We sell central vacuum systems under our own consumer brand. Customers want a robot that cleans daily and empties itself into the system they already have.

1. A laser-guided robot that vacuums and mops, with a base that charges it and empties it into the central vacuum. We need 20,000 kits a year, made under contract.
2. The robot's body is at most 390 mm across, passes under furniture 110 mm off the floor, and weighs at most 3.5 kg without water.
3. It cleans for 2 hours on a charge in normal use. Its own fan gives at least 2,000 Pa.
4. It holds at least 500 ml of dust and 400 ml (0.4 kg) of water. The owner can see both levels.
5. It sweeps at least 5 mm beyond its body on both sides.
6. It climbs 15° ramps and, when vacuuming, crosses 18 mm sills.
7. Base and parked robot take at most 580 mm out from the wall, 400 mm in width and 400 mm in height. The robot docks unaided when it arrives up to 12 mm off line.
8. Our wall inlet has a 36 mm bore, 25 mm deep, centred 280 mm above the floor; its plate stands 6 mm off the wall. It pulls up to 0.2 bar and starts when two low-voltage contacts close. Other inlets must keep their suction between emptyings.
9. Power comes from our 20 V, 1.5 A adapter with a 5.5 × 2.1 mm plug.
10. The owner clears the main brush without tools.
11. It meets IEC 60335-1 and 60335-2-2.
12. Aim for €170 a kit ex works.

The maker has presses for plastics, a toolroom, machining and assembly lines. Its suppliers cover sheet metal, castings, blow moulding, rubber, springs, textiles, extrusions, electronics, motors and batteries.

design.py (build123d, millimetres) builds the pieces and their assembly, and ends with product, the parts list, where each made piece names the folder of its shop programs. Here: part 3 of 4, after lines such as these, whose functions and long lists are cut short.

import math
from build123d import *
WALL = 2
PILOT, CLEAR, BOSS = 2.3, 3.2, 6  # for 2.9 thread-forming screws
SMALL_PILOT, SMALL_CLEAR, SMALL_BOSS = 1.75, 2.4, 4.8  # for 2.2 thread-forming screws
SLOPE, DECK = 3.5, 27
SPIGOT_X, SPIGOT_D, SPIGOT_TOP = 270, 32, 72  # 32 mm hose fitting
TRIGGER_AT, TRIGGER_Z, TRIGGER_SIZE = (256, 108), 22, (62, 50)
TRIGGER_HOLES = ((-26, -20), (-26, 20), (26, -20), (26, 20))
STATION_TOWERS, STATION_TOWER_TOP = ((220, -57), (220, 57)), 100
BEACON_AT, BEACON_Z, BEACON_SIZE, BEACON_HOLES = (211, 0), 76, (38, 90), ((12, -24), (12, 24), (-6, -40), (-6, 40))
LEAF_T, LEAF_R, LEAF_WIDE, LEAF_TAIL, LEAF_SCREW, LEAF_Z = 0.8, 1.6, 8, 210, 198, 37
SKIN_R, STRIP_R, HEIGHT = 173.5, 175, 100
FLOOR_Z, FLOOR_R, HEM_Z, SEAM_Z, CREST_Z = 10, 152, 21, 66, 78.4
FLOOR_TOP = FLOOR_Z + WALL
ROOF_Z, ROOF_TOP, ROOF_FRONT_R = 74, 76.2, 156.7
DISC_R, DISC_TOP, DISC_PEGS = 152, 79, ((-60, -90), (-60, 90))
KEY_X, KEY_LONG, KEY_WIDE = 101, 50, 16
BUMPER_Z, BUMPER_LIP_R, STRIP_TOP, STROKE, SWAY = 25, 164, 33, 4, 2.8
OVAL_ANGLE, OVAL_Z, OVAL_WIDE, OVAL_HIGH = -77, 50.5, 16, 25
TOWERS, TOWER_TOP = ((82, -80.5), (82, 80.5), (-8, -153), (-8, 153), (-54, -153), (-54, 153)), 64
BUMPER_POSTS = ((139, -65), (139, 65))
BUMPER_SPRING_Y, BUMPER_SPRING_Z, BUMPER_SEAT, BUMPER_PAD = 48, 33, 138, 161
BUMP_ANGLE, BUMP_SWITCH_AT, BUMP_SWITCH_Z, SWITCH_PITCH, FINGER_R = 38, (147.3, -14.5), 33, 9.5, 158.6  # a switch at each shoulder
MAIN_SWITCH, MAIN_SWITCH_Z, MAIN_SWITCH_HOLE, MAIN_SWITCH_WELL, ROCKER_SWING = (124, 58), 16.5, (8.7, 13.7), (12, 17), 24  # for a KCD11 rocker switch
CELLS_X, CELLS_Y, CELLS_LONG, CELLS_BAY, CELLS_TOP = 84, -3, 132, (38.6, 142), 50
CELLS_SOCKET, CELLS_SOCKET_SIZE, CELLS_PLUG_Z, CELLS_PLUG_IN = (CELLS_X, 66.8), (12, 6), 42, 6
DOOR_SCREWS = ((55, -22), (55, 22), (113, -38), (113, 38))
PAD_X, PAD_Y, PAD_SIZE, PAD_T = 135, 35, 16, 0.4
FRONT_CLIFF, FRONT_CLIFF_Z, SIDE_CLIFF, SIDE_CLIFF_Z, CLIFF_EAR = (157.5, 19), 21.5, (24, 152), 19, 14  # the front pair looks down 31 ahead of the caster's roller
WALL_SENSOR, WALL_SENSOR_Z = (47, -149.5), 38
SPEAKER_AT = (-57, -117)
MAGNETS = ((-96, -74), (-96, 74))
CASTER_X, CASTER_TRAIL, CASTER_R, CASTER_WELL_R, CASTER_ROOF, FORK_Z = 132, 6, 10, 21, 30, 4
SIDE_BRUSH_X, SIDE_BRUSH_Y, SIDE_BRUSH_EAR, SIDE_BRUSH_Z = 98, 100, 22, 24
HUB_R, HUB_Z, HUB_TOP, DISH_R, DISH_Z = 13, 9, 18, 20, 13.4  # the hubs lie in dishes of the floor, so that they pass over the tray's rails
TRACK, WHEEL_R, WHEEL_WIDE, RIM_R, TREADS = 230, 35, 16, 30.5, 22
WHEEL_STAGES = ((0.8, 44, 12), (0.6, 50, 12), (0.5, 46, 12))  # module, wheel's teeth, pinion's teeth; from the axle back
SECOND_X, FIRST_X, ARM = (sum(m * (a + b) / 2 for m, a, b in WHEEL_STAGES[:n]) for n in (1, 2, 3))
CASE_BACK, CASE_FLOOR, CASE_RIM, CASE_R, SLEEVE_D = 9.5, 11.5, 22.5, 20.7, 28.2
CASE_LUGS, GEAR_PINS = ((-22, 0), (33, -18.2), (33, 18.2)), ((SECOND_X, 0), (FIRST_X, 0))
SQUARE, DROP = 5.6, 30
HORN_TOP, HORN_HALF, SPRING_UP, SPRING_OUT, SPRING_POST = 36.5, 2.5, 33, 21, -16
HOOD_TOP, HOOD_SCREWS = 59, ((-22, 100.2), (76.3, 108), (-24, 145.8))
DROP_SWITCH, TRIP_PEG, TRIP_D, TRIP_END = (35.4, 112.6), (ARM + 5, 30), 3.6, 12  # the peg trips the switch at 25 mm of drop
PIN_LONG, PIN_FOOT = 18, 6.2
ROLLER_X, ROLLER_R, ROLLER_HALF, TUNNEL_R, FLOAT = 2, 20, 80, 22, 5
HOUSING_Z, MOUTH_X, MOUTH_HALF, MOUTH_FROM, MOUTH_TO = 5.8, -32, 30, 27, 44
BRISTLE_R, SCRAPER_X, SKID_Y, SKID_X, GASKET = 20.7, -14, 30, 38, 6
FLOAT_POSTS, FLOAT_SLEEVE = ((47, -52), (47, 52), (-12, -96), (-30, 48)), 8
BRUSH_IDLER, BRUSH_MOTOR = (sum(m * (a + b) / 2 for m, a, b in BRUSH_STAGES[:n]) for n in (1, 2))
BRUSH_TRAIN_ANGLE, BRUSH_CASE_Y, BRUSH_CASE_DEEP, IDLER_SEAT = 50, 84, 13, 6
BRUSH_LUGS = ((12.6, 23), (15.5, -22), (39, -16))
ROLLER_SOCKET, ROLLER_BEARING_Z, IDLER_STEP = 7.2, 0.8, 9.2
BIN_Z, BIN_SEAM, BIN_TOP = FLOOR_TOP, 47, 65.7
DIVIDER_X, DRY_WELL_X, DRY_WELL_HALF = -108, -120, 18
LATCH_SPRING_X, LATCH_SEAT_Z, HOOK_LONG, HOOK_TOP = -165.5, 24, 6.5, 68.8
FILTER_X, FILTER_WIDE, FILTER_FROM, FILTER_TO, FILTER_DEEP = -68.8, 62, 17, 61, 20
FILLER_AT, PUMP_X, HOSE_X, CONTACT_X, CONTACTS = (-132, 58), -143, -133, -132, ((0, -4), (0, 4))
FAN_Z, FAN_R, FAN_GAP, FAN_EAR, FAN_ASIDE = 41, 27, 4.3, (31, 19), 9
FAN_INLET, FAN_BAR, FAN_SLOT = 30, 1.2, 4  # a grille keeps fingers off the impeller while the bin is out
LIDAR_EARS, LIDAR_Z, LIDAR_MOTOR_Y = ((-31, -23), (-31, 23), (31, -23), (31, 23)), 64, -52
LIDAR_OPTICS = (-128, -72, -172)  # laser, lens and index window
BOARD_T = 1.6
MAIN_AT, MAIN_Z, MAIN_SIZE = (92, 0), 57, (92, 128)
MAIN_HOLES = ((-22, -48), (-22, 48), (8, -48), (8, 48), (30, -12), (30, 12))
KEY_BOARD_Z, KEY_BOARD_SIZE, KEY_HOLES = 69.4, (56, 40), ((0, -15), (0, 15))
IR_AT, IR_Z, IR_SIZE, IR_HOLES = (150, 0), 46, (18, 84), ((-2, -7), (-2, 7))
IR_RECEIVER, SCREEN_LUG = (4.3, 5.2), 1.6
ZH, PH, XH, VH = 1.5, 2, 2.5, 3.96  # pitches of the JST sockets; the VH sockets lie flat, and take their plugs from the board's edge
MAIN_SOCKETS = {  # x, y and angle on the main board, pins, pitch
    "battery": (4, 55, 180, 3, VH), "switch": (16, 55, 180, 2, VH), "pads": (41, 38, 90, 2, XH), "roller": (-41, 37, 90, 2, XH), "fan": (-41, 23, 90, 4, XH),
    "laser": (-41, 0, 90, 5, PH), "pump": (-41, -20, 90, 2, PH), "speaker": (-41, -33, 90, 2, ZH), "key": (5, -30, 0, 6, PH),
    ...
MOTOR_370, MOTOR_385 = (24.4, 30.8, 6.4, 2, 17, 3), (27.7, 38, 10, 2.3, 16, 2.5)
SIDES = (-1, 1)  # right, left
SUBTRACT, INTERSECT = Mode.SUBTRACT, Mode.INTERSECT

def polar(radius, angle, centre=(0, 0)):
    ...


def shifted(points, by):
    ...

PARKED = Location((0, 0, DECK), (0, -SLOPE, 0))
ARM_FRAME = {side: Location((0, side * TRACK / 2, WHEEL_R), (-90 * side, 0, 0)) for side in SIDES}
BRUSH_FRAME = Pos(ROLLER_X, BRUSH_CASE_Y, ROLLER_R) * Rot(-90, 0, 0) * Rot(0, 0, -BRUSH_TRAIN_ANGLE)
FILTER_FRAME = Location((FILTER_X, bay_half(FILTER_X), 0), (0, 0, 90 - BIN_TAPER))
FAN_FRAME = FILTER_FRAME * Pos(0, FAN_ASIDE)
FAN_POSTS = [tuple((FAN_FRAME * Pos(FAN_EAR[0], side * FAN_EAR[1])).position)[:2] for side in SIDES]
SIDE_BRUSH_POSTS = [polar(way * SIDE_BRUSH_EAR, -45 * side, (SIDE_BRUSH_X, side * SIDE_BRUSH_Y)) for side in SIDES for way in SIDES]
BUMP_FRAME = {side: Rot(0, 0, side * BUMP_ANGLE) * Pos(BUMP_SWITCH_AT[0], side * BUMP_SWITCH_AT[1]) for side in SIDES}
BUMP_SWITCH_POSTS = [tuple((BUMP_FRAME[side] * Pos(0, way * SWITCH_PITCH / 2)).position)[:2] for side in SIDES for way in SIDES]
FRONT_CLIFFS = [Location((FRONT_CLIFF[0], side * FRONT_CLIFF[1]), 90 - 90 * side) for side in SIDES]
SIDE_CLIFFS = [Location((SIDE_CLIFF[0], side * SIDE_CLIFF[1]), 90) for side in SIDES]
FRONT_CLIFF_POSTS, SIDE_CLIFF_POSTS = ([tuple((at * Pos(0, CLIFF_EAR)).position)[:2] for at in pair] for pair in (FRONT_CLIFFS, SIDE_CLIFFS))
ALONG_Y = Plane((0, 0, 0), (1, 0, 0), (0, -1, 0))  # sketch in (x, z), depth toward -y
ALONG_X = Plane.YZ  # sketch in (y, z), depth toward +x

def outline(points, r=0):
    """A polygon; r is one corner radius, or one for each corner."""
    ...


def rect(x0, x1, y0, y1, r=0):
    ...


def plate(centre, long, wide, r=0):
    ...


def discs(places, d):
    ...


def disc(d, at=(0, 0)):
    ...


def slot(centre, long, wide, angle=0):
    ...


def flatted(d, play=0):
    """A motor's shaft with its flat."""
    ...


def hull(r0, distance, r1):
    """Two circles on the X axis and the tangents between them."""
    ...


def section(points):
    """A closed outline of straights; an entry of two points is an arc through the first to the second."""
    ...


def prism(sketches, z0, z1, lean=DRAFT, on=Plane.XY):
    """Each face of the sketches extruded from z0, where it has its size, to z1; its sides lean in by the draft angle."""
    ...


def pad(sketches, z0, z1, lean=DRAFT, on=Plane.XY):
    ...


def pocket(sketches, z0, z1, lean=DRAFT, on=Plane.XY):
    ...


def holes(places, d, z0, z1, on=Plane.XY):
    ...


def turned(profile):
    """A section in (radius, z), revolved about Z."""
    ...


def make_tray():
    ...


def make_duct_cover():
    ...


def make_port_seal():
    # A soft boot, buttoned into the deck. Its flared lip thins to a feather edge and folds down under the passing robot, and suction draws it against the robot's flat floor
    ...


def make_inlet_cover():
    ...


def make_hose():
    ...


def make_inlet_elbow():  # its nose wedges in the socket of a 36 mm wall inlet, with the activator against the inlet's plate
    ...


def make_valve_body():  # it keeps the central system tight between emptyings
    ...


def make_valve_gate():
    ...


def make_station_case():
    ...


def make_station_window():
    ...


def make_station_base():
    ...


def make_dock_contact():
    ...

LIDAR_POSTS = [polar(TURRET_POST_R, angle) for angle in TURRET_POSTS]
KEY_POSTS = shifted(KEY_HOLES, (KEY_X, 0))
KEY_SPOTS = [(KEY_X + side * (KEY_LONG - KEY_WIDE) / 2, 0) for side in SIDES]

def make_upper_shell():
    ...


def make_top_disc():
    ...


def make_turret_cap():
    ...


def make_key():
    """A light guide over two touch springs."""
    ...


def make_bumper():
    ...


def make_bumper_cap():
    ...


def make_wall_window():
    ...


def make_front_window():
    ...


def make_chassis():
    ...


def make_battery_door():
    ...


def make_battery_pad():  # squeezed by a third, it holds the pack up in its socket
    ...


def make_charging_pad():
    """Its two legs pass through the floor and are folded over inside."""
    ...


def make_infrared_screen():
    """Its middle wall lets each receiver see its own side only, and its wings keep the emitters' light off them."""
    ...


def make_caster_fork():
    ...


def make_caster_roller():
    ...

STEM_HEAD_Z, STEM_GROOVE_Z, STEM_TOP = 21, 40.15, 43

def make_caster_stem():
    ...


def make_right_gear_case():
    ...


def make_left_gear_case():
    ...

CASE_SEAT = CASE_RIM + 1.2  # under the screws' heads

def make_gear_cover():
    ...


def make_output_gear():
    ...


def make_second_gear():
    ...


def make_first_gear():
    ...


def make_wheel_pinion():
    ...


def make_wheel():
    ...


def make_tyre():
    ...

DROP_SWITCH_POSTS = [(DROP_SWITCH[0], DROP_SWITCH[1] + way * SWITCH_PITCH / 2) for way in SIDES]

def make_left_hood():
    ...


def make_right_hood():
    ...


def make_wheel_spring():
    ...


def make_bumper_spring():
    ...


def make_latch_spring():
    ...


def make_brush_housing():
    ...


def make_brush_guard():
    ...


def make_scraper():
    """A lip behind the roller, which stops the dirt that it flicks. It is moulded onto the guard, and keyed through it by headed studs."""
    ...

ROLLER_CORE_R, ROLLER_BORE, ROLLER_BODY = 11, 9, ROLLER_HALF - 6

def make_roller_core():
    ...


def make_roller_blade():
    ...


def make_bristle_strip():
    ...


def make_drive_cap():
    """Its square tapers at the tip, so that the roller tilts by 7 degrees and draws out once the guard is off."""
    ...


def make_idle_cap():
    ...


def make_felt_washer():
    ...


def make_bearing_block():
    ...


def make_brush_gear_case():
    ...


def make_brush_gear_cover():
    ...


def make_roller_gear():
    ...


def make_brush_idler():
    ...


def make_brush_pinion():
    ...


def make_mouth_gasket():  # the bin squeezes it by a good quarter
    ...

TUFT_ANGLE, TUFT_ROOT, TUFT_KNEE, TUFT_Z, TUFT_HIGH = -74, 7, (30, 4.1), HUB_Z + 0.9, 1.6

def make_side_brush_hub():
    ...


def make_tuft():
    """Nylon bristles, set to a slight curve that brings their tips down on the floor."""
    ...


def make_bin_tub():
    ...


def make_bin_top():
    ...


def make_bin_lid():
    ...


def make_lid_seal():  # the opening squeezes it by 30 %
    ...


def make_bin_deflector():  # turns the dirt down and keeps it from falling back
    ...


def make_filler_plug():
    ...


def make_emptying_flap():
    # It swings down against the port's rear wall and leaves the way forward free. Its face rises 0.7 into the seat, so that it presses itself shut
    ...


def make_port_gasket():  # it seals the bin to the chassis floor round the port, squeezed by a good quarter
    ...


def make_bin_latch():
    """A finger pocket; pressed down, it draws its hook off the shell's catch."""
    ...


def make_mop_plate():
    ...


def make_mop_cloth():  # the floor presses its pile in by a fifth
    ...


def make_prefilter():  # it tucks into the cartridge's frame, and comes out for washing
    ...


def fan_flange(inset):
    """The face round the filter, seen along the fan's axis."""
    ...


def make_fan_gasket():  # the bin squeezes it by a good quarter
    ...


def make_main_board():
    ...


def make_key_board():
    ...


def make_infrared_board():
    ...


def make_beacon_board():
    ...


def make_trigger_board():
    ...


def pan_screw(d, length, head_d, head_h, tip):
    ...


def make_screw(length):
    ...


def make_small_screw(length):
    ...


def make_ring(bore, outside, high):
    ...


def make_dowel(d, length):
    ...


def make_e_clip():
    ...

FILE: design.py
def make_motor_can(d, length, boss_d, shaft_d, pitch, thread):
    """Front face on z = 0, shaft toward +z."""
    with BuildPart() as part:
        add(turned([(shaft_d / 2 + 0.03, 1.8), (boss_d / 2, 1.8), (boss_d / 2, 0), (d / 2 - 0.6, 0), (d / 2, -0.6), (d / 2, -length), (3.2, -length), (3.2, -length - 1.6), (shaft_d / 2 + 0.03, -length - 1.6)]))
        pad([plate((0, side * (d / 2 - 3)), 2.8, 0.5) for side in SIDES], -length, -length - 3.2, 0)
        holes([(0, -pitch / 2), (0, pitch / 2)], thread, -4, 0)
    return part.part


def make_motor_shaft(d, back, shoulder, front):
    with BuildPart() as part:
        pad(disc(d), -back, shoulder, 0)
        pad(flatted(d), shoulder, front, 0)
    return part.part


def make_hall_board():
    """Its two sensors stand one and a half poles of the eight-pole magnet apart, so that they tell the direction."""
    with BuildPart() as part:
        pad(disc(23) - disc(6.6), 0, 1.2, 0)
        pocket([plate((0, side * 9.2), 2.8, 0.5) for side in SIDES], 0, 1.2, 0)
        pad([plate(polar(8.6, angle), 3, 3) for angle in (112.5, 180)], 0, -2.5, 0)
        pad(plate((9, 0), 4, 9), 0, -4.5, 0)  # keyed socket
    return part.part


def make_side_gearmotor():
    """Output downward; the ears' undersides lie on z = 0."""
    with BuildPart() as part:
        add(turned([(4.05, -5), (10, -5), (16.5, -1), (16.5, 10), (16, 10), (16, 28), (15, 29), (4, 29), (4, 31), (0, 31), (0, 5), (4.05, 5)]))
        pad(slot((0, 0), 2 * SIDE_BRUSH_EAR + 7, 8) - disc(20), 0, WALL, 0)
        pad(plate((0, 10), 8, 5), 29, 34, 0)  # keyed socket
        holes([(-SIDE_BRUSH_EAR, 0), (SIDE_BRUSH_EAR, 0)], CLEAR, 0, WALL)
    return part.part


def make_side_output():
    with BuildPart() as part:
        pad(disc(8), HUB_TOP, SIDE_BRUSH_Z + 4.9, 0)
        pad(plate((0, 0), SQUARE, SQUARE, 0.6), HUB_TOP, HUB_TOP - 5, 0.5)
        holes([(0, 0)], PILOT, HUB_TOP - 5, HUB_TOP + 5)
    return part.part


def make_fan_housing():
    """Axis along z, inlet on z = 0; the outlet points to +x, at the top."""
    with BuildPart() as part:
        pad(disc(2 * FAN_R) + rect(0, FAN_R - 2, 10, FAN_R), 0, 19, 0)
        pad(fan_flange(0), 0, 1.6, 0)
        pad(disc(28), 19, 33, 0)
        pad(rect(-FAN_EAR[1] - 4.5, FAN_EAR[1] + 4.5, -3, -1), 19, FAN_EAR[0] - FAN_GAP + 4.5, 0)
        pocket(disc(2 * FAN_R - 3.2) + rect(0, FAN_R, 11.6, FAN_R - 1.6), 1.6, 17.4, 0)
        pocket(disc(FAN_INLET) - [plate((k * (FAN_BAR + FAN_SLOT), 0), FAN_BAR, 2 * FAN_R) for k in range(-2, 3)], 0, 2, 0)
        holes([(0, 0)], 3.06, 17, 30)
        holes([(side * FAN_EAR[1], FAN_EAR[0] - FAN_GAP) for side in SIDES], CLEAR, 0, 4, ALONG_Y)
    return part.part


def make_fan_impeller():
    """It turns clockwise, seen from the motor, and its blades curve backward."""
    blade = section([(10, 0.4), ((17, 3.2), (22, 8.4)), (22.4, 7.6), ((17.3, 2.4), (10, -0.4))])
    with BuildPart() as part:
        pad(disc(48), 14.5, 16, 0)
        pad([Rot(0, 0, 40 * k) * blade for k in range(9)], 3, 14.5, 0)
        pad(disc(8), 8, 14.5, 0)
        pad(disc(3), 16, 29.9, 0)
    return part.part


LIDAR_BELT_Z, LIDAR_PULLEYS, LIDAR_CORD = 70.5, (27.5, 5), 1.6  # pitch radii of head and motor


def make_lidar_base():
    with BuildPart() as part:
        pad([disc(62), plate((0, 0), 70, 54, 4), Rot(0, 0, -90) * hull(20, -LIDAR_MOTOR_Y, 13)], LIDAR_Z, LIDAR_Z + WALL, 0)
        pad(disc(54), 58, LIDAR_Z, 0)
        pad(disc(24.4, (0, LIDAR_MOTOR_Y)), 52, LIDAR_Z, 0)
        pad(disc(30), LIDAR_Z, 73, 0)
        pad(plate((29, 0), 6, 12), 59, LIDAR_Z, 0)  # keyed socket
        holes(LIDAR_EARS, CLEAR, LIDAR_Z - 1, LIDAR_Z + 3)
        holes([(0, LIDAR_MOTOR_Y)], 2.06, 56, LIDAR_Z + 3)
    return part.part


def pulley_groove(r):
    return [(r, LIDAR_BELT_Z - LIDAR_CORD / 2), ((r - LIDAR_CORD / 2, LIDAR_BELT_Z), (r, LIDAR_BELT_Z + LIDAR_CORD / 2))]


def make_lidar_head():
    r, top = LIDAR_PULLEYS[0], HEIGHT - 3.5
    with BuildPart() as part:
        add(turned([(15.05, 68), (r, 68), *pulley_groove(r), (r, 73.5), (33, 73.5), (33, top - 1), (32, top), (0, top), (0, 73.05), (15.05, 73.05)]))
        for angle in LIDAR_OPTICS:
            add([Rot(0, 0, angle) * cut for cut in prism(disc(14, (0, 89)), 26, 35, 0, ALONG_X)], mode=SUBTRACT)
    return part.part


def make_lidar_optics():
    with BuildPart() as part:
        pad(disc(14, (0, 89)), 26, 30.5, 0, ALONG_X)
    return part.part


def make_lidar_pulley():
    r = LIDAR_PULLEYS[1]
    with BuildPart() as part:
        add(turned([(0, 56.05), (1, 56.05), (1, 68), (r, 68), *pulley_groove(r), (r, 73), (0, 73)]))
    return part.part


def make_lidar_belt():
    with BuildPart() as part:
        path = (Pos(0, 0, LIDAR_BELT_Z) * Rot(0, 0, -90) * hull(LIDAR_PULLEYS[0], -LIDAR_MOTOR_Y, LIDAR_PULLEYS[1])).wire()
        sweep(Plane(path @ 0, z_dir=path % 0) * disc(LIDAR_CORD - 0.04), path)
    return part.part


def make_battery():
    """Eight 18650 cells, two by two by two, in a sleeve, with a tapered plug at one end that enters the socket from below."""
    long, wide = CELLS_SOCKET_SIZE
    mouth = CELLS_PLUG_Z - FLOOR_TOP
    with BuildPart() as part:
        pad(plate((0, 19), 37.6, 38, 8), -CELLS_LONG / 2, CELLS_LONG / 2, 0, ALONG_Y)
        pad(rect(-6, 6, CELLS_LONG / 2, CELLS_LONG / 2 + 6.8), 20, mouth - 0.5, 0)
        pad(plate((0, CELLS_SOCKET[1] - CELLS_Y), long - 2.3, wide - 1.9), mouth - 0.5, mouth + CELLS_PLUG_IN, 3)
    return part.part


def make_battery_socket():
    long, wide = CELLS_SOCKET_SIZE
    with BuildPart() as part:
        pad(plate((0, 0), long, wide), CELLS_PLUG_Z, CELLS_TOP + 3.5, 0)
        pad(plate((0, 0), long + 4, wide), CELLS_TOP - 1.5, CELLS_TOP, 0)
        pocket(plate((0, 0), long - 2, wide - 1.6), CELLS_PLUG_Z, CELLS_TOP + 4, 0)
    return part.part


def make_switch_body():
    """Subminiature microswitch, lying on its side; the lever faces +x."""
    with BuildPart() as part:
        pad(rect(-2.5, 7, -10, 10, 0.6), 0, 6.4, 0)
        pad([rect(-6, -2.5, y - 0.25, y + 0.25) for y in (-8, 0, 8)], 2, 4.4, 0)
        pad(rect(7, 8.4, -4, -1.6), 1.8, 4.6, 0)
        holes([(0, -SWITCH_PITCH / 2), (0, SWITCH_PITCH / 2)], SMALL_CLEAR, 0, 6.4)
    return part.part


def make_switch_lever():
    """At rest; the switch trips with the tip pressed by 2.3 and bears 4.5."""
    with BuildPart() as part:
        pad(outline([(7, -9.3), (8.1, -9.3), (11.55, 19.5), (11.25, 19.5), (7.85, -9), (7, -9)]), 1.2, 5.2, 0)
    return part.part


def make_main_switch():
    """The bezel's back lies on z = 0 and the rocker looks down; a barb at each end holds it in a 1.5 mm panel."""
    wide, long = (size - 0.2 for size in MAIN_SWITCH_HOLE)
    with BuildPart() as part:
        pad(plate((0, 0), wide + 2, long + 1.5, 0.5), -1.8, 0, 0)
        pad(plate((0, 0), wide, long), 0, 10.5, 0)
        pad([outline([(side * 6, 1.5), (side * (long / 2 + 0.5), 1.5), (side * long / 2, 6), (side * 6, 6)]) for side in SIDES], -2, 2, 0, ALONG_X)
        pad([plate((0, side * 2.5), 3.7, 0.5) for side in SIDES], 10.5, 16.5, 0)
        pocket(plate((0, 0), 6.7, 11.6), -1.8, 4, 0)
        holes([(0, 0)], 1.7, -wide / 2 + 0.3, wide / 2 - 0.3, ALONG_X)
    return part.part


def make_main_rocker():
    with BuildPart() as part:
        pad(Rot(0, 0, -ROCKER_SWING / 2) * outline([(-4.9, 0.8), (4.9, 0.8), (4.9, -3.8), (0, -2.8), (-4.9, -3.8)]), -3.25, 3.25, 0, ALONG_X)
        pad(disc(1.6), -3.9, 3.9, 0, ALONG_X)
    return part.part


def make_cliff_sensor(low, high):
    """An infrared pair in a dark case, looking down; the ear's underside lies on z = 0."""
    with BuildPart() as part:
        pad(plate((0, 0), 8, 18, 1), low, high, 0)
        pad(slot((0, CLIFF_EAR / 2), CLIFF_EAR + 6, 6, 90), 0, 1.5, 0)
        holes([(0, CLIFF_EAR)], SMALL_CLEAR, 0, 2)
        holes([(0, -4), (0, 4)], 5, low, low + 2)
    return part.part


def make_wall_sensor():
    with BuildPart() as part:
        pad(rect(1, 9, -14, -3.5, 1), 1.5, 23, 0)
        pad(rect(-3, 9, -14, 3, 1), 0, 1.5, 0)
        holes([(0, 0)], SMALL_CLEAR, 0, 2)
        holes([(-8.7, 8), (-8.7, 17)], 6, 7, 9, ALONG_X)
    return part.part


def make_touch_spring():
    """As fitted, between its pad and the key."""
    high = DISC_TOP - WALL - KEY_BOARD_Z - BOARD_T
    with BuildPart() as part:
        add(turned([(1.6, 0), (2, 0), (4.5, high), (4.1, high)]))
    return part.part


def make_hose_grommet():
    """The hole squeezes it by 20 %."""
    with BuildPart() as part:
        add(turned([(1.55, -2.1), (3.75, -2.1), (3.75, -1.1), (2.75, -1.1), (2.75, 1.1), (3.75, 1.1), (3.75, 2.1), (1.55, 2.1)]))
    return part.part


def make_speaker():
    with BuildPart() as part:
        add(turned([(0, 1.5), (12, 0.6), (12, 0), (14, 0), (14, 1.2), (11, 3.2), (6.75, 3.2), (6.75, 5), (0, 5)]))
    return part.part


def make_filter():
    """A HEPA cartridge with 250 cm2 of paper, whose foam frame the window squeezes by a quarter; z points out of the bin."""
    wide, high, frame, pitch, count = FILTER_WIDE + 2.5, FILTER_TO - FILTER_FROM + 2, 4, 2.5, 22
    pleats = [((k - count) * pitch / 2, -1 - 15 * (k % 2)) for k in range(2 * count + 1)]
    with BuildPart() as part:
        pad(plate((0, 0), wide, high), -FILTER_DEEP, 0, 0)
        pocket(outline([*pleats, (pleats[-1][0], 1), (pleats[0][0], 1)]), -high / 2 + frame, high / 2 - frame, 0, ALONG_Y)
        pocket(plate((0, 0), wide - 2 * frame, high - 2 * frame, 2), -FILTER_DEEP, 3 - FILTER_DEEP, 0)
    return part.part


def make_pump():
    with BuildPart() as part:
        add(turned([(0, 0), (7.5, 0), (7.5, 18), (8.5, 18), (8.5, 29), (0, 29)]))
        pad(discs([(3, -4), (3, 4)], 2.6), 29, 34, 0)
    return part.part


def make_tank_contacts():
    with BuildPart() as part:
        pad(plate((0, 0), 8, 16), -5, -0.3, 0)
        pad(plate((0, 0), 10, 18), -5, -WALL, 0)
        holes(CONTACTS, 1.5, -5, 0)
    return part.part


def make_contact_pad():
    with BuildPart() as part:
        add(turned([(0, 0), (2.6, 0), (3, -0.3), (0.75, -0.3), (0.75, -7), (0, -7)]))
    return part.part


def make_contact_block():
    with BuildPart() as part:
        pad(plate((0, 0), 16, 16), 3.5, ROOF_Z - BIN_TOP, 0)
        add([Pos(at) * make_contact_leaf() for at in CONTACTS], mode=SUBTRACT)
    return part.part


def make_contact_leaf():
    """Free; the pad presses it in by 0.8."""
    with BuildPart() as part:
        pad(outline([(10, 5.8), (-6.5, 5.8), (-6.5, 3.4), (0, -0.8), (3, 1.5), (3, 1.8), (0, -0.5), (-6.25, 3.55), (-6.25, 5.55), (10, 5.55)]), -1.5, 1.5, 0, ALONG_Y)
    return part.part


# ---- Places
def on_robot(x, y, z):
    return list((PARKED * Pos(x, y, z)).position)


def way(x, y, z):
    return list((Rot(0, -SLOPE, 0) * Pos(x, y, z)).position)


def downward(places, z, base=PARKED):
    """Screws driven from above, with their heads on z."""
    return [base * Pos(x, y, z) for x, y in places]


def upward(places, z, base=PARKED):
    return [base * Pos(x, y, z) * Rot(180, 0, 0) for x, y in places]


def numbers(name, count):
    return [f"{name}-{k + 1}" for k in range(count)]


ARM_AT = {side: PARKED * ARM_FRAME[side] for side in SIDES}
ARMS = list(ARM_AT.values())
BRUSH_AT = PARKED * BRUSH_FRAME
ROLLER_AT = BRUSH_AT * Pos(0, 0, -BRUSH_CASE_Y)
FLIP, FACING_X = Rot(180, 0, 0), Location(ALONG_X)
FAN_AT = PARKED * FAN_FRAME * Pos(0, 0, FAN_Z) * FACING_X
FILTER_AT = PARKED * FILTER_FRAME * Pos(0, 0, (FILTER_FROM + FILTER_TO) / 2) * FACING_X
CASTER_AT = PARKED * Pos(CASTER_X, 0, 0)
CASTER_AXLE = CASTER_AT * Pos(-CASTER_TRAIL, 0, CASTER_R) * Rot(90, 0, 0)
SIDE_AT = [PARKED * Pos(SIDE_BRUSH_X, side * SIDE_BRUSH_Y, 0) for side in SIDES]
SIDE_TURN = (TUFT_ANGLE, 183)
BUMP_SWITCHES = [PARKED * BUMP_FRAME[side] * Pos(0, 0, BUMP_SWITCH_Z + 3.2) * Rot(90 - 90 * side, 0, 0) * Pos(0, 0, -3.2) for side in SIDES]
MAIN_SWITCH_AT = PARKED * Pos(*MAIN_SWITCH, MAIN_SWITCH_Z)
DROP_SWITCHES = [PARKED * Pos(DROP_SWITCH[0], side * DROP_SWITCH[1], HOOD_TOP + 3.2) * Rot(90 - 90 * side, 0, 0) * Pos(0, 0, -3.2) for side in SIDES]
TANK_CONTACTS = shifted(CONTACTS, (CONTACT_X, 0))
both = lambda places: [(x, side * y) for side in SIDES for x, y in places]

if __name__ == "__main__":
    screw = {length: make_screw(length) for length in (9.5, 13, 22)}
    small_screw = {length: make_small_screw(length) for length in (6.5, 9.5, 13)}
    washer, magnet, touch_spring = make_ring(3.2, 9, 0.8), make_ring(0, 6, 2), make_touch_spring()
    gear_pin, pivot_pin, motor_screw = make_dowel(2, PIN_LONG), make_dowel(4, 12), pan_screw(3, 5, 5.6, 2.4, 0.7)
    gear_cover, output_gear, second_gear, first_gear, wheel_pinion = make_gear_cover(), make_output_gear(), make_second_gear(), make_first_gear(), make_wheel_pinion()
    wheel, tyre, wheel_spring, bumper_spring = make_wheel(), make_tyre(), make_wheel_spring(), make_bumper_spring()
    wheel_motor, wheel_rotor, hall_board, magnet_disc = make_motor_can(*MOTOR_370), make_motor_shaft(2, 38, 3.1, 7.7), make_hall_board(), make_ring(2, 12, 2.5)
    outer_ring, inner_ring = make_ring(10.8, 16, 5), make_ring(8, 10.6, 5)
    blade, bristles, hub, tuft = make_roller_blade(), make_bristle_strip(), make_side_brush_hub(), make_tuft()
    side_gearmotor, side_output, switch_body, switch_lever = make_side_gearmotor(), make_side_output(), make_switch_body(), make_switch_lever()
    front_cliff, side_cliff, bumper_washer = make_cliff_sensor(-6, 1.5), make_cliff_sensor(-7, 3), make_ring(3.2, 12, 1)
    dock_contact, charging_pad, optics, fan_mount = make_dock_contact(), make_charging_pad(), make_lidar_optics(), make_ring(3, 7, 3)
    brush_motor_screw, contact_leaf, contact_pad = pan_screw(2.5, 5, 5, 2.1, 0.6), make_contact_leaf(), make_contact_pad()
    assembly = Compound(children=[
        Location() * make_tray(),  # Tray-1
        Location() * make_duct_cover(),  # Duct cover-1
        PARKED * make_port_seal(),  # Port seal-1
        Pos(*TRIGGER_AT, TRIGGER_Z) * make_trigger_board(),  # Trigger board-1
        *[place * screw[9.5] for place in upward(shifted(TRIGGER_HOLES, TRIGGER_AT), TRIGGER_Z, Location())],  # Trigger screw
        Pos(SPIGOT_X, 0, 0) * make_valve_body(),  # Valve body-1
        Pos(SPIGOT_X, 0, 0) * make_valve_gate(),  # Valve gate-1
        Pos(SPIGOT_X, 0, 0) * make_hose(),  # Hose-1
        Pos(SPIGOT_X, 0, 0) * make_inlet_elbow(),  # Inlet elbow-1
        Location() * make_inlet_cover(),  # Inlet cover-1
        Location() * make_station_base(),  # Station base-1
        Location() * make_station_case(),  # Station case-1
        Location() * make_station_window(),  # Station window-1
        *[place * screw[9.5] for place in upward(STATION_TOWERS, STATION_TOWER_TOP - WALL, Location())],  # Station screw
        Pos(*BEACON_AT, BEACON_Z) * make_beacon_board(),  # Beacon board-1
        *[place * screw[9.5] for place in downward(shifted(BEACON_HOLES, BEACON_AT), BEACON_Z + BOARD_T, Location())],  # Beacon screw
        *[Location((LEAF_TAIL, side * PAD_Y, LEAF_Z), (0, 0, 180)) * dock_contact for side in SIDES],  # Dock contact
        *[place * small_screw[6.5] for place in upward(both([(LEAF_SCREW, PAD_Y)]), LEAF_Z, Location())],  # Contact screw
        PARKED * make_chassis(),  # Chassis-1
        PARKED * make_upper_shell(),  # Upper shell-1
        *[place * screw[9.5] for place in upward(TOWERS, TOWER_TOP - WALL)],  # Shell screw
        PARKED * make_top_disc(),  # Top disc-1
        PARKED * make_turret_cap(),  # Turret cap-1

        *[place * small_screw[9.5] for place in upward(LIDAR_POSTS, ROOF_Z)],  # Turret screw
        PARKED * make_key(),  # Key-1
        PARKED * Pos(KEY_X, 0, KEY_BOARD_Z) * make_key_board(),  # Key board-1
        *[place * touch_spring for place in downward(KEY_SPOTS, KEY_BOARD_Z + BOARD_T)],  # Touch spring
        *[place * small_screw[6.5] for place in upward(KEY_POSTS, KEY_BOARD_Z)],  # Key screw
        PARKED * make_lidar_base(),  # Laser base-1
        PARKED * make_lidar_head(),  # Laser head-1
        *[PARKED * Rot(0, 0, angle) * optics for angle in LIDAR_OPTICS],  # Laser optics
        PARKED * Pos(0, LIDAR_MOTOR_Y, 0) * make_lidar_pulley(),  # Laser pulley-1
        PARKED * make_lidar_belt(),  # Laser belt-1
        *[place * screw[9.5] for place in upward(LIDAR_EARS, LIDAR_Z)],  # Laser screw
        PARKED * Pos(CONTACT_X, 0, BIN_TOP) * make_contact_block(),  # Contact block-1
        *[place * contact_leaf for place in downward(TANK_CONTACTS, BIN_TOP)],  # Contact leaf
        PARKED * make_bumper(),  # Bumper-1
        PARKED * make_bumper_cap(),  # Bumper cap-1
        PARKED * Rot(0, 0, -90) * make_wall_window(),  # Wall window-1
        PARKED * make_front_window(),  # Front window-1
        *[PARKED * Pos(BUMPER_SEAT, side * BUMPER_SPRING_Y, BUMPER_SPRING_Z) * FACING_X * bumper_spring for side in SIDES],  # Bumper spring
        *[place * bumper_washer for place in downward(BUMPER_POSTS, BUMPER_Z + WALL + 0.3)],  # Bumper washer
        *[place * screw[9.5] for place in downward(BUMPER_POSTS, BUMPER_Z + WALL + 1.3)],  # Bumper screw
        *[place * switch_body for place in BUMP_SWITCHES + DROP_SWITCHES],  # Switch
        *[place * switch_lever for place in BUMP_SWITCHES + DROP_SWITCHES],  # Switch lever
        *[place * small_screw[13] for place in downward(BUMP_SWITCH_POSTS, BUMP_SWITCH_Z + 6.4) + downward(both(DROP_SWITCH_POSTS), HOOD_TOP + 6.4)],  # Switch screw
        MAIN_SWITCH_AT * make_main_switch(),  # Main switch-1
        MAIN_SWITCH_AT * make_main_rocker(),  # Main rocker-1
        *[PARKED * at * Pos(0, 0, FRONT_CLIFF_Z) * front_cliff for at in FRONT_CLIFFS],  # Front cliff sensor
        *[PARKED * at * Pos(0, 0, SIDE_CLIFF_Z) * side_cliff for at in SIDE_CLIFFS],  # Side cliff sensor
        PARKED * Pos(*WALL_SENSOR, WALL_SENSOR_Z) * Rot(0, 0, OVAL_ANGLE) * make_wall_sensor(),  # Wall sensor-1
        *[place * small_screw[6.5] for place in downward(FRONT_CLIFF_POSTS, FRONT_CLIFF_Z + 1.5) + downward(SIDE_CLIFF_POSTS, SIDE_CLIFF_Z + 1.5) + downward([WALL_SENSOR], WALL_SENSOR_Z + 1.5)],  # Sensor screw
        PARKED * Pos(*IR_AT, IR_Z) * make_infrared_board(),  # Infrared board-1
        PARKED * make_infrared_screen(),  # Infrared screen-1
        *[place * small_screw[9.5] for place in downward(shifted(IR_HOLES, IR_AT), IR_Z + BOARD_T + SCREEN_LUG)],  # Infrared screw
        PARKED * Pos(*MAIN_AT, MAIN_Z) * make_main_board(),  # Main board-1
        *[place * small_screw[6.5] for place in downward(shifted(MAIN_HOLES, MAIN_AT), MAIN_Z + BOARD_T)],  # Board screw
        PARKED * Pos(*SPEAKER_AT, FLOOR_TOP) * make_speaker(),  # Speaker-1
        PARKED * Pos(CELLS_X, CELLS_Y, FLOOR_TOP) * make_battery(),  # Battery-1
        PARKED * Pos(CELLS_SOCKET) * make_battery_socket(),  # Battery socket-1
        PARKED * make_battery_door(),  # Battery door-1
        PARKED * make_battery_pad(),  # Battery pad-1
        *[place * screw[9.5] for place in upward(DOOR_SCREWS, FLOOR_TOP)],  # Door screw
        *[PARKED * Pos(PAD_X, side * PAD_Y, FLOOR_Z - PAD_T) * charging_pad for side in SIDES],  # Charging pad
        CASTER_AT * make_caster_fork(),  # Caster fork-1
        CASTER_AT * make_caster_stem(),  # Caster stem-1
        CASTER_AT * Pos(0, 0, STEM_GROOVE_Z + 0.02) * make_e_clip(),  # Caster clip-1
        CASTER_AXLE * make_caster_roller(),  # Caster roller-1
        CASTER_AXLE * Pos(0, 0, -10) * make_dowel(2, 20),  # Caster pin-1
        ARM_AT[-1] * make_right_gear_case(),  # Right gear case-1
        ARM_AT[1] * make_left_gear_case(),  # Left gear case-1
        *[arm * gear_cover for arm in ARMS],  # Gear cover
        *[place * small_screw[9.5] for arm in ARMS for place in downward(CASE_LUGS, CASE_SEAT, arm)],  # Case screw
        *[arm * Pos(ARM, 0, 17.5) * pivot_pin for arm in ARMS],  # Pivot pin
        *[arm * Pos(x, 0, PIN_FOOT) * gear_pin for arm in ARMS for x, _ in GEAR_PINS],  # Gear pin
        *[arm * Pos(ARM, 0, CASE_BACK) * wheel_motor for arm in ARMS],  # Wheel motor
        *[arm * Pos(ARM, 0, CASE_BACK) * wheel_rotor for arm in ARMS],  # Wheel rotor
        *[arm * Pos(ARM, 0, CASE_BACK - 32) * hall_board for arm in ARMS],  # Hall board
        *[arm * Pos(ARM, 0, CASE_BACK - 37.8) * magnet_disc for arm in ARMS],  # Encoder magnet
        *[place * motor_screw for arm in ARMS for place in downward([(ARM, -8.5), (ARM, 8.5)], CASE_FLOOR, arm)],  # Motor screw
        *[arm * Pos(ARM, 0, 0) * wheel_pinion for arm in ARMS],  # Wheel pinion
        *[arm * Pos(FIRST_X, 0, 0) * first_gear for arm in ARMS],  # First gear
        *[arm * Pos(SECOND_X, 0, 0) * second_gear for arm in ARMS],  # Second gear
        *[arm * output_gear for arm in ARMS],  # Output gear
        *[arm * Pos(0, 0, CASE_FLOOR - 5) * outer_ring for arm in ARMS],  # Bearing outer ring
        *[arm * Pos(0, 0, CASE_FLOOR - 5) * inner_ring for arm in ARMS],  # Bearing inner ring
        *[arm * wheel for arm in ARMS],  # Wheel
        *[arm * tyre for arm in ARMS],  # Tyre
        *[place * screw[9.5] for arm in ARMS for place in upward([(0, 0)], -3, arm)],  # Wheel screw
        PARKED * make_right_hood(),  # Right hood-1
        PARKED * make_left_hood(),  # Left hood-1
        *[place * screw[9.5] for place in downward(both(HOOD_SCREWS), WHEEL_R + WALL)],  # Hood screw
        *[PARKED * Pos(SPRING_POST, side * (TRACK / 2 + SPRING_OUT), WHEEL_R + SPRING_UP) * FACING_X * wheel_spring for side in SIDES],  # Wheel spring
        PARKED * make_brush_housing(),  # Brush housing-1
        PARKED * make_brush_guard(),  # Brush guard-1
        PARKED * make_scraper(),  # Scraper-1
        PARKED * Pos(MOUTH_X + 0.3 - GASKET, 0, 0) * FACING_X * make_mouth_gasket(),  # Mouth gasket-1
        *[place * washer for place in downward(FLOAT_POSTS, FLOOR_TOP + FLOAT_SLEEVE + FLOAT)],  # Float washer
        *[place * screw[9.5] for place in downward(FLOAT_POSTS, FLOOR_TOP + FLOAT_SLEEVE + FLOAT + 0.8)],  # Float screw
        BRUSH_AT * make_brush_gear_case(),  # Brush gear case-1
        BRUSH_AT * make_brush_gear_cover(),  # Brush gear cover-1
        *[place * screw[22] for place in downward(BRUSH_LUGS[:2], BRUSH_CASE_DEEP + WALL, BRUSH_AT)],  # Brush case screw
        *[place * screw[9.5] for place in downward(BRUSH_LUGS[2:], BRUSH_CASE_DEEP + WALL, BRUSH_AT)],  # Brush cover screw
        BRUSH_AT * Pos(BRUSH_MOTOR, 0, 0) * make_motor_can(*MOTOR_385),  # Brush motor-1
        BRUSH_AT * Pos(BRUSH_MOTOR, 0, 0) * make_motor_shaft(2.3, 40, 6.8, 12),  # Brush rotor-1
        *[place * brush_motor_screw for place in downward([(BRUSH_MOTOR, -8), (BRUSH_MOTOR, 8)], WALL, BRUSH_AT)],  # Brush motor screw
        BRUSH_AT * Pos(BRUSH_MOTOR, 0, 0) * make_brush_pinion(),  # Brush pinion-1
        BRUSH_AT * Pos(BRUSH_IDLER, 0, 0.2) * make_dowel(2, 14),  # Idler pin-1
        BRUSH_AT * Pos(BRUSH_IDLER, 0, 0) * make_brush_idler(),  # Brush idler-1
        BRUSH_AT * make_roller_gear(),  # Roller gear-1
        BRUSH_AT * Pos(0, 0, ROLLER_BEARING_Z) * make_ring(13.8, 18, 4),  # Drive bearing outer ring-1
        BRUSH_AT * Pos(0, 0, ROLLER_BEARING_Z) * make_ring(12, 13.6, 4),  # Drive bearing inner ring-1
        ROLLER_AT * make_roller_core(),  # Roller core-1
        *[ROLLER_AT * Rot(0, 0, angle) * blade for angle in (0, 180)],  # Roller blade
        *[ROLLER_AT * Rot(0, 0, angle) * bristles for angle in (90, 270)],  # Bristle strip
        ROLLER_AT * Pos(0, 0, ROLLER_BODY) * make_drive_cap(),  # Drive cap-1
        ROLLER_AT * FLIP * Pos(0, 0, ROLLER_BODY) * make_idle_cap(),  # Idle cap-1
        ROLLER_AT * FLIP * Pos(0, 0, ROLLER_BODY + WALL) * make_felt_washer(),  # Felt washer-1
        ROLLER_AT * FLIP * Pos(0, 0, ROLLER_BODY + 4.2) * make_bearing_block(),  # Bearing block-1
        ROLLER_AT * FLIP * Pos(0, 0, ROLLER_BODY + 4.2) * make_ring(5.8, 9, 4),  # Idle bearing outer ring-1
        ROLLER_AT * FLIP * Pos(0, 0, ROLLER_BODY + 4.2) * make_ring(4, 5.6, 4),  # Idle bearing inner ring-1
        *[place * Location((0, 0, SIDE_BRUSH_Z), -45 * side) * side_gearmotor for place, side in zip(SIDE_AT, SIDES)],  # Side gearmotor
        *[place * Rot(0, 0, turn) * side_output for place, turn in zip(SIDE_AT, SIDE_TURN)],  # Side output
        *[place * screw[9.5] for place in downward(SIDE_BRUSH_POSTS, SIDE_BRUSH_Z + WALL)],  # Gearmotor screw
        *[place * Rot(0, 0, turn) * hub for place, turn in zip(SIDE_AT, SIDE_TURN)],  # Side brush hub
        *[place * Rot(0, 0, turn + 120 * k) * tuft for place, turn in zip(SIDE_AT, SIDE_TURN) for k in range(3)],  # Tuft
        *[place * screw[9.5] for base in SIDE_AT for place in upward([(0, 0)], HUB_Z + 2.6, base)],  # Hub screw
        FAN_AT * Pos(0, 0, FAN_GAP) * make_fan_housing(),  # Fan housing-1
        FAN_AT * Pos(0, 0, FAN_GAP) * make_fan_impeller(),  # Fan impeller-1
        FAN_AT * make_fan_gasket(),  # Fan gasket-1
        *[place * fan_mount for place in downward(FAN_POSTS, FAN_Z - 6)],  # Fan mount
        *[place * screw[13] for place in downward(FAN_POSTS, FAN_Z - 1)],  # Fan screw
        PARKED * make_bin_tub(),  # Bin tub-1
        PARKED * make_bin_top(),  # Bin top-1
        PARKED * make_bin_deflector(),  # Bin deflector-1
        PARKED * make_bin_lid(),  # Bin lid-1
        PARKED * make_lid_seal(),  # Lid seal-1
        PARKED * Pos(HOSE_X, -DRY_WELL_HALF - WALL / 2, BIN_SEAM) * Location(ALONG_Y) * make_hose_grommet(),  # Hose grommet-1
        PARKED * Pos(*FILLER_AT, BIN_TOP) * make_filler_plug(),  # Filler plug-1
        PARKED * make_emptying_flap(),  # Emptying flap-1
        PARKED * make_port_gasket(),  # Port gasket-1
        PARKED * make_bin_latch(),  # Bin latch-1
        PARKED * Pos(LATCH_SPRING_X, 0, LATCH_SEAT_Z) * make_latch_spring(),  # Latch spring-1
        FILTER_AT * Pos(0, 0, -0.2) * make_filter(),  # Filter-1
        FILTER_AT * Pos(0, 0, -FILTER_DEEP - 1.2) * make_prefilter(),  # Prefilter-1
        PARKED * Pos(PUMP_X, 0, BIN_Z + WALL) * make_pump(),  # Pump-1
        PARKED * Pos(CONTACT_X, 0, BIN_TOP) * make_tank_contacts(),  # Tank contacts-1
        *[place * contact_pad for place in downward(TANK_CONTACTS, BIN_TOP)],  # Contact pad
        PARKED * make_mop_plate(),  # Mop plate-1
        PARKED * make_mop_cloth(),  # Mop cloth-1
        *[place * magnet for z in (FLOOR_Z, FLOOR_Z - 2) for place in downward(MAGNETS, z)],  # Magnet
    ])

    def made(name, material, finish, **more):
        return {name: {"folder": name.lower().replace(" ", "_"), "material": material, "finish": finish, **more}}

    def bought(names, what, **more):
        return {name: {"bought": what, **more} for name in names.split(", ")}

    def tapped(pitch_circle, d, pitch):
        return [{"male": False, "d": d, "pitch": pitch, "from": [0, side * pitch_circle / 2, 0], "to": [0, side * pitch_circle / 2, -4]} for side in SIDES]

    def put(copies, towards=None, travel=120, **more):
        return {"put": copies.split(", ") if isinstance(copies, str) else copies, **({"from": towards, "travel": travel} if towards else {}), **more}

    def group(name, *steps):
        return {"group": name, "steps": list(steps)}

    def hinge(name, on, moves, place, **more):
        """A hinge about the Z axis of a place."""
        return {"name": name, "type": "hinge", "on": on, "moves": moves, "at": list(place.position), "axis": list(Plane(place).z_dir), **more}

    def slide(name, on, moves, at, axis, travel, **more):
        return {"name": name, "type": "slide", "on": on, "moves": moves, "at": on_robot(*at), "axis": axis, "range": travel, **more}

    def cable(d, finish, points, base=PARKED, aside=0):
        """Points are (body, x, y, z); the cable runs smoothly through them, or so far aside of them."""
        spots, across, through = [(base * Pos(*p[1:])).position for p in points], Vector(1, 1, 0), []
        for k, (point, spot) in enumerate(zip(points, spots)):
            along = (spots[min(k + 1, len(spots) - 1)] - spots[max(k - 1, 0)]).normalized()
            across = (across - along * across.dot(along)).normalized()
            through.append([point[0], list(spot + across * aside), list(along)])
        return {"d": d, "finish": finish, "through": through}

    def ending(lead, index, at, z, base=PARKED):
        lead["through"][index][1] = list((base * Pos(*at, z)).position)
        return lead

    def twin(d, colour, points, base=PARKED, starts=(), ends=()):
        leads = [cable(d, f"{finish} rubber", points, base, side * 0.7 * d) for side, finish in zip(SIDES, (colour, "black"))]
        for index, terminals in ((0, starts), (-1, ends)):
            for lead, at in zip(leads, terminals):
                ending(lead, index, at, points[index][3], base)
        return leads

    def first_pins(board, x, y, angle, count, pitch):
        return shifted([polar((k - (count - 1) / 2) * pitch, angle, (x, y)) for k in range(2)], board)

    def to_socket(socket, start, *between):
        """From a motor or sensor, over the chassis, and down into its socket on the main board."""
        (x, y), = shifted([MAIN_SOCKETS[socket][:2]], MAIN_AT)
        way_in = [(x, y + 19, MAIN_Z + 6), (x, y + 7, MAIN_Z + 6)] if MAIN_SOCKETS[socket][-1] == VH else [(x, y, MAIN_Z + 7)]
        return [start, *[("robot", *p) for p in (*between, *way_in)], ("robot", x, y, MAIN_Z + BOARD_T + 0.2)]

    def harness(socket, d, colour, start, *between, starts=()):
        return twin(d, colour, to_socket(socket, start, *between), PARKED, starts, first_pins(MAIN_AT, *MAIN_SOCKETS[socket]))

    def single(socket, pin, d, start, *between):
        lead = cable(d, ("red rubber", "black rubber")[pin], to_socket(socket, start, *between), aside=(2 * pin - 1) * 0.7 * d)
        return ending(ending(lead, 0, start[1:3], start[3]), -1, first_pins(MAIN_AT, *MAIN_SOCKETS[socket])[pin], MAIN_Z + BOARD_T + 0.2)

    UP, DOWN, AHEAD, ASTERN, LEFT, RIGHT = way(0, 0, 1), way(0, 0, -1), way(1, 0, 0), way(-1, 0, 0), [0, 1, 0], [0, -1, 0]
    ABOVE, BELOW = [0, 0, 1], [0, 0, -1]
    GREY, TRAY_GREY, WHITE, BLACK, NATURAL, SMOKE = "#b6bdc4 plastic", "#adb3bb plastic", "#e6e3e2 plastic", "#1c1d20 plastic", "#f0eee6 plastic", "#8b9098 clear plastic"
    HANDS = ((1, "right", -1, RIGHT, LEFT), (2, "left", 1, LEFT, RIGHT))  # copy, name, side, outboard, inboard
    WHEEL_MOTOR = "brushed DC motor 370 with Hall encoder, 14.4 V, 4700 rpm, 4.5 mN m"
    BRUSH_MOTOR_NAME = "brushed DC motor 385, 14.4 V, 7600 rpm, 10 mN m"
    SIDE_MOTOR = "side brush gear motor 50:1, 14.4 V, 150 rpm, 0.03 N m"
    FAN = "brushless suction motor with impeller, scroll and driver, 14.4 V 30 W, 22000 rpm, 2300 Pa"
    LASER = "laser distance scanner with belt drive and motor, 5 V, 330 rpm"
    SWITCH = "subminiature microswitch with lever, 20 x 10, 5 A"
    ROCKER = "miniature snap-in rocker switch KCD11, 15 x 10, 6 A"
    VALVE = "gate valve for 32 mm vacuum pipe, with gear motor and spring return, 19 V 4 W, 20 N"
    CONNECTOR, PAD_BLOCK = "two-pole leaf-spring connector, 2 A", "two-pole contact pad block, 2 A"
    WHEEL_RATIO = math.prod(a / b for _, a, b in WHEEL_STAGES)
    BRUSH_TABS = [(BRUSH_FRAME * Pos(BRUSH_MOTOR, side * (MOTOR_385[0] / 2 - 3), -MOTOR_385[1] - 3.2)).position for side in SIDES]
    BACK_OFF = 150
    driven = lambda share: {"travel": -share * BACK_OFF, **{joint: math.degrees(-share * BACK_OFF / r) for joint, r in (("left wheel", WHEEL_R), ("right wheel", WHEEL_R), ("caster roller", -CASTER_R))}}
    sweeping = lambda turns: {"left side brush": -360 * turns, "right side brush": 360 * turns, "roller": 720 * turns, "fan": -720 * turns}
    pair = lambda name, n, each: [f"{name}-{each * (n - 1) + k + 1}" for k in range(each)]

    product = {
        "name": "Robot vacuum and mop with central-vacuum dock",
        "yearly": 20000,
        "pieces": {
            **made("Tray", "ABS", TRAY_GREY), **made("Duct cover", "ABS", TRAY_GREY), **made("Port seal", "silicone", "dark grey rubber"),
            **made("Inlet cover", "ABS", "#efedf1 plastic"), **made("Station base", "ABS", TRAY_GREY), **made("Station case", "ABS", TRAY_GREY),
            **made("Station window", "PC", "#0b0b0c plastic"), **made("Dock contact", "phosphor bronze", "nickel", flexible=True),
            **made("Chassis", "ABS V0", BLACK), **made("Upper shell", "ABS", GREY), **made("Top disc", "ABS", WHITE), **made("Turret cap", "PC-ABS", WHITE),
            **made("Key", "PC", "#a5a5a3 plastic"), **made("Bumper", "PC-ABS", GREY), **made("Bumper cap", "PC-ABS", GREY),
            **made("Wall window", "PC", "#0b0b0c plastic"), **made("Front window", "PC", "#0b0b0c plastic"), **made("Battery door", "ABS V0", BLACK), **made("Battery pad", "foam", "dark grey foam"),
            **made("Charging pad", "brass C260", "nickel", set=True), **made("Infrared screen", "ABS", BLACK),
            **made("Caster fork", "PA6", BLACK), **made("Caster roller", "acetal (POM)", BLACK), **made("Caster stem", "cold-heading steel C10C", "zinc steel"),
            **made("Right gear case", "PA6-GF30", BLACK), **made("Left gear case", "PA6-GF30", BLACK), **made("Gear cover", "ABS", BLACK),
            **made("Wheel pinion", "acetal (POM)", NATURAL), **made("First gear", "PA6", NATURAL), **made("Second gear", "acetal (POM)", NATURAL), **made("Output gear", "PA6", NATURAL),
            **made("Wheel", "PA6", BLACK), **made("Tyre", "TPU", "dark grey rubber"), **made("Right hood", "ABS", BLACK), **made("Left hood", "ABS", BLACK),
            **made("Wheel spring", "spring steel", "steel"), **made("Bumper spring", "spring steel", "steel"), **made("Latch spring", "stainless steel 304", "stainless steel"),
            **made("Brush housing", "ABS", BLACK), **made("Brush guard", "ABS", "dark grey plastic"), **made("Scraper", "TPU", "grey rubber"), **made("Mouth gasket", "foam", "dark grey foam"),
            **made("Brush gear case", "PA6", BLACK), **made("Brush gear cover", "PA6", BLACK),
            **made("Brush pinion", "acetal (POM)", NATURAL), **made("Brush idler", "PA6", NATURAL), **made("Roller gear", "acetal (POM)", NATURAL),
            **made("Roller core", "ABS", "#2f6fa8 plastic"), **made("Roller blade", "rubber EPDM", "grey rubber"), **made("Drive cap", "acetal (POM)", BLACK), **made("Idle cap", "acetal (POM)", BLACK),
            **made("Felt washer", "felt", "white felt"), **made("Bearing block", "PA6", NATURAL), **made("Side brush hub", "TPU", "black rubber"),
            **made("Bin tub", "ABS", SMOKE), **made("Bin top", "ABS", SMOKE), **made("Bin lid", "ABS", SMOKE), **made("Bin deflector", "ABS", "dark grey plastic"), **made("Bin latch", "acetal (POM)", "#24476e plastic"),
            **made("Lid seal", "foam", "dark grey foam"), **made("Filler plug", "silicone", "blue rubber"), **made("Emptying flap", "TPU", "grey rubber"), **made("Port gasket", "foam", "dark grey foam"), **made("Prefilter", "foam", "black foam"), **made("Fan gasket", "foam", "dark grey foam"),
            **made("Mop plate", "ABS", "dark grey plastic"), **made("Mop cloth", "felt", "light grey felt"),
            **made("Main board", "FR4", "green"), **made("Key board", "FR4", "green"), **made("Infrared board", "FR4", "green"), **made("Beacon board", "FR4", "green"), **made("Trigger board", "FR4", "green"),
            **bought("Trigger screw, Beacon screw, Station screw, Shell screw, Laser screw, Bumper screw, Door screw, Wheel screw, Hood screw, Float screw, Brush cover screw, Hub screw, Gearmotor screw", "TAPPING 2.9x9.5"),
            **bought("Brush case screw", "TAPPING 2.9x22"), **bought("Fan screw", "TAPPING 2.9x13"), **bought("Board screw, Key screw, Contact screw, Sensor screw", "TAPPING 2.2x6.5"),
            **bought("Turret screw, Case screw, Infrared screw", "TAPPING 2.2x9.5"), **bought("Switch screw", "TAPPING 2.2x13"),
            **bought("Motor screw", "ISO7045 M3x5"), **bought("Brush motor screw", "ISO7045 M2.5x5"),  # both with a thread-locking patch
            **bought("Float washer", "large washer ISO7093 M3, 9 x 0.8", material="steel", finish="zinc steel"), **bought("Bumper washer", "penny washer M3, 12 x 1", material="steel", finish="zinc steel"),
            **bought("Gear pin", "ISO2338 2x18"), **bought("Idler pin", "ISO2338 2x14"), **bought("Caster clip", "DIN6799 3.2"),
            **bought("Pivot pin", "pin 4 x 12, knurled on half its length", material="steel", finish="zinc steel"), **bought("Caster pin", "pin 2 x 20, knurled in the middle", material="stainless steel 304", finish="stainless steel"),
            **bought("Bearing outer ring, Bearing inner ring", "BEARING 688"), **bought("Magnet", "MAGNET 6x2"),
            **bought("Idle bearing outer ring, Idle bearing inner ring", "BEARING 684"),
            **bought("Drive bearing outer ring, Drive bearing inner ring", "sealed ball bearing 6701-2RS, 12 x 18 x 4", material="bearing steel 100Cr6", finish="steel"),
            **bought("Wheel motor", WHEEL_MOTOR, material="steel", finish="zinc steel", grams=57, threads=tapped(*MOTOR_370[4:], 0.5)), **bought("Wheel rotor", WHEEL_MOTOR, material="steel", finish="steel", grams=1.1),
            **bought("Hall board", WHEEL_MOTOR, material="FR4", finish="green", grams=2), **bought("Encoder magnet", WHEEL_MOTOR, material="ferrite", finish="black", grams=1.5),
            **bought("Brush motor", BRUSH_MOTOR_NAME, material="steel", finish="zinc steel", grams=74, threads=tapped(*MOTOR_385[4:], 0.45)), **bought("Brush rotor", BRUSH_MOTOR_NAME, material="steel", finish="steel", grams=1.7),
            **bought("Side gearmotor", SIDE_MOTOR, material="steel", finish="zinc steel", grams=56), **bought("Side output", SIDE_MOTOR, material="acetal (POM)", finish=NATURAL, grams=2),
            **bought("Fan housing", FAN, material="PBT-GF30", finish=BLACK, grams=105), **bought("Fan impeller", FAN, material="PBT-GF30", finish=BLACK, grams=30),
            **bought("Fan mount", "rubber washer 3 x 7 x 3", material="rubber", finish="black rubber", grams=0.1),
            **bought("Laser base", LASER, material="ABS", finish=BLACK, grams=110), **bought("Laser head", LASER, material="ABS", finish="#d4d4d4 plastic", grams=72),
            **bought("Laser optics", LASER, material="glass", finish="#303234 plastic", grams=2), **bought("Laser pulley", LASER, material="acetal (POM)", finish=NATURAL, grams=0.7),
            **bought("Laser belt", LASER, material="rubber", finish="black rubber", grams=0.5),
            **bought("Switch", SWITCH, material="PBT-GF30", finish=BLACK, grams=1.8), **bought("Switch lever", SWITCH, material="stainless spring steel 301", finish="stainless steel", grams=0.2, flexible=True),
            **bought("Main switch", ROCKER, material="PA6", finish=BLACK, grams=1.6), **bought("Main rocker", ROCKER, material="PA6", finish="red plastic", grams=0.4),
            **bought("Valve body", VALVE, material="ABS", finish="grey plastic", grams=85), **bought("Valve gate", VALVE, material="acetal (POM)", finish=NATURAL, grams=3),
            **bought("Front cliff sensor, Side cliff sensor", "infrared cliff sensor module, 3.3 V", material="PC", finish=BLACK, grams=3),
            **bought("Wall sensor", "infrared wall distance sensor module, 3.3 V", material="PC", finish=BLACK, grams=4),
            **bought("Speaker", "mylar-cone voice speaker, 28 across, 8 ohm 0.5 W", material="steel", finish="zinc steel", grams=5.5),
            **bought("Battery", "lithium-ion battery pack 4S2P 18650, 14.4 V 5200 mAh, with protection board and thermistor, in a V0 sleeve", material="PVC", finish="#e2481f plastic", grams=400),
            **bought("Battery socket", "keyed three-pole panel socket, 10 A, UL94 V0", material="PA6 V0", finish=NATURAL, grams=1.2),
            **bought("Touch spring", "conical touch-key spring, 9 across, 9 long when free", material="spring steel", finish="nickel", grams=0.15),
            **bought("Hose grommet", "rubber grommet for a 3 mm hose in a 5 mm hole", material="silicone", finish="grey rubber", grams=0.1),
            **bought("Pump", "micro diaphragm water pump, 5 V 1 W", material="ABS", finish=NATURAL, grams=16),
            **bought("Filter", "HEPA filter cartridge 64 x 46 x 20 in a foam frame", material="foam", finish="white", grams=14),
            **bought("Tank contacts", PAD_BLOCK, material="PBT-GF30", finish=BLACK, grams=1.2), **bought("Contact pad", PAD_BLOCK, material="brass C260", finish="gold", grams=0.16),
            **bought("Contact block", CONNECTOR, material="PBT-GF30", finish=BLACK, grams=1.5), **bought("Contact leaf", CONNECTOR, material="phosphor bronze", finish="gold", grams=0.19, flexible=True),
            **bought("Bristle strip", "nylon strip brush, 14 high", material="PA6", finish=BLACK, grams=3.5, flexible=True), **bought("Tuft", "nylon bristle tuft, 80 long", material="PA6", finish="#101010 plastic", grams=0.2, flexible=True),
            **bought("Hose", "corrugated vacuum hose for 32 mm spigots, with soft cuffs", material="TPE", finish="grey plastic", grams=55),
            **bought("Inlet elbow", "central vacuum inlet elbow with activator contacts, 32 to 36", material="ABS", finish="grey plastic", grams=30),
        },
        "bodies": {
            "dock": ["Tray-1"], "valve gate": ["Valve gate-1"], "main rocker": ["Main rocker-1"],
            "robot": ["Chassis-1", "Upper shell-1", "Top disc-1", "Turret cap-1", "Key-1", "Key board-1", "Laser base-1", "Laser belt-1", "Contact block-1", "Wall sensor-1", "Infrared board-1", "Main board-1", "Speaker-1",
                      "Battery-1", "Battery socket-1", "Battery door-1", "Battery pad-1", "Main switch-1", "Infrared screen-1", "Right hood-1", "Left hood-1", "Fan housing-1", "Fan gasket-1", "Mop plate-1", "Mop cloth-1",
                      *[copy for name, count in (("Shell screw", 6), ("Turret screw", 3), ("Key screw", 2), ("Touch spring", 2), ("Laser screw", 4), ("Bumper spring", 2), ("Bumper washer", 2), ("Bumper screw", 2), ("Switch", 4), ("Switch lever", 4),
                                                 ("Switch screw", 8), ("Front cliff sensor", 2), ("Side cliff sensor", 2), ("Sensor screw", 5), ("Infrared screw", 2), ("Board screw", 6), ("Door screw", 4), ("Charging pad", 2),
                                                 ("Hood screw", 6), ("Wheel spring", 2), ("Float washer", 4), ("Float screw", 4), ("Side gearmotor", 2), ("Gearmotor screw", 4), ("Contact leaf", 2), ("Fan mount", 2), ("Fan screw", 2), ("Magnet", 4))
                        for copy in numbers(name, count)]],
            "bumper": ["Bumper-1", "Bumper cap-1", "Wall window-1", "Front window-1"],
            "laser head": ["Laser head-1", *numbers("Laser optics", 3)], "laser rotor": ["Laser pulley-1"], "impeller": ["Fan impeller-1"],
            "caster": ["Caster fork-1", "Caster stem-1", "Caster clip-1"], "caster roller": ["Caster roller-1", "Caster pin-1"],
            **{f"{hand} {body}": copies for n, hand, *_ in HANDS for body, copies in {
                "arm": [f"{hand.title()} gear case-1", f"Gear cover-{n}", f"Pivot pin-{n}", f"Wheel motor-{n}", f"Hall board-{n}", f"Bearing outer ring-{n}", *pair("Case screw", n, 3), *pair("Gear pin", n, 2), *pair("Motor screw", n, 2)],
                "wheel": [f"Wheel-{n}", f"Tyre-{n}", f"Output gear-{n}", f"Bearing inner ring-{n}", f"Wheel screw-{n}"],
                "second gear": [f"Second gear-{n}"], "first gear": [f"First gear-{n}"], "rotor": [f"Wheel rotor-{n}", f"Wheel pinion-{n}", f"Encoder magnet-{n}"],
                "side brush": [f"Side output-{n}", f"Side brush hub-{n}", f"Hub screw-{n}", *pair("Tuft", n, 3)]}.items()},
            "brush unit": ["Brush housing-1", "Brush guard-1", "Scraper-1", "Mouth gasket-1", "Brush gear case-1", "Brush gear cover-1", "Brush cover screw-1", "Brush motor-1", "Idler pin-1", "Bearing block-1",
                           "Drive bearing outer ring-1", "Idle bearing outer ring-1", *numbers("Brush case screw", 2), *numbers("Brush motor screw", 2)],
            "roller": ["Roller core-1", "Drive cap-1", "Idle cap-1", "Felt washer-1", "Roller gear-1", "Drive bearing inner ring-1", "Idle bearing inner ring-1", *numbers("Roller blade", 2), *numbers("Bristle strip", 2)],
            "brush idler": ["Brush idler-1"], "brush rotor": ["Brush rotor-1", "Brush pinion-1"],
            "bin": ["Bin tub-1", "Bin top-1", "Bin lid-1", "Lid seal-1", "Hose grommet-1", "Bin deflector-1", "Filler plug-1", "Emptying flap-1", "Port gasket-1", "Latch spring-1", "Filter-1", "Prefilter-1", "Pump-1", "Tank contacts-1", *numbers("Contact pad", 2)], "latch": ["Bin latch-1"],
        },
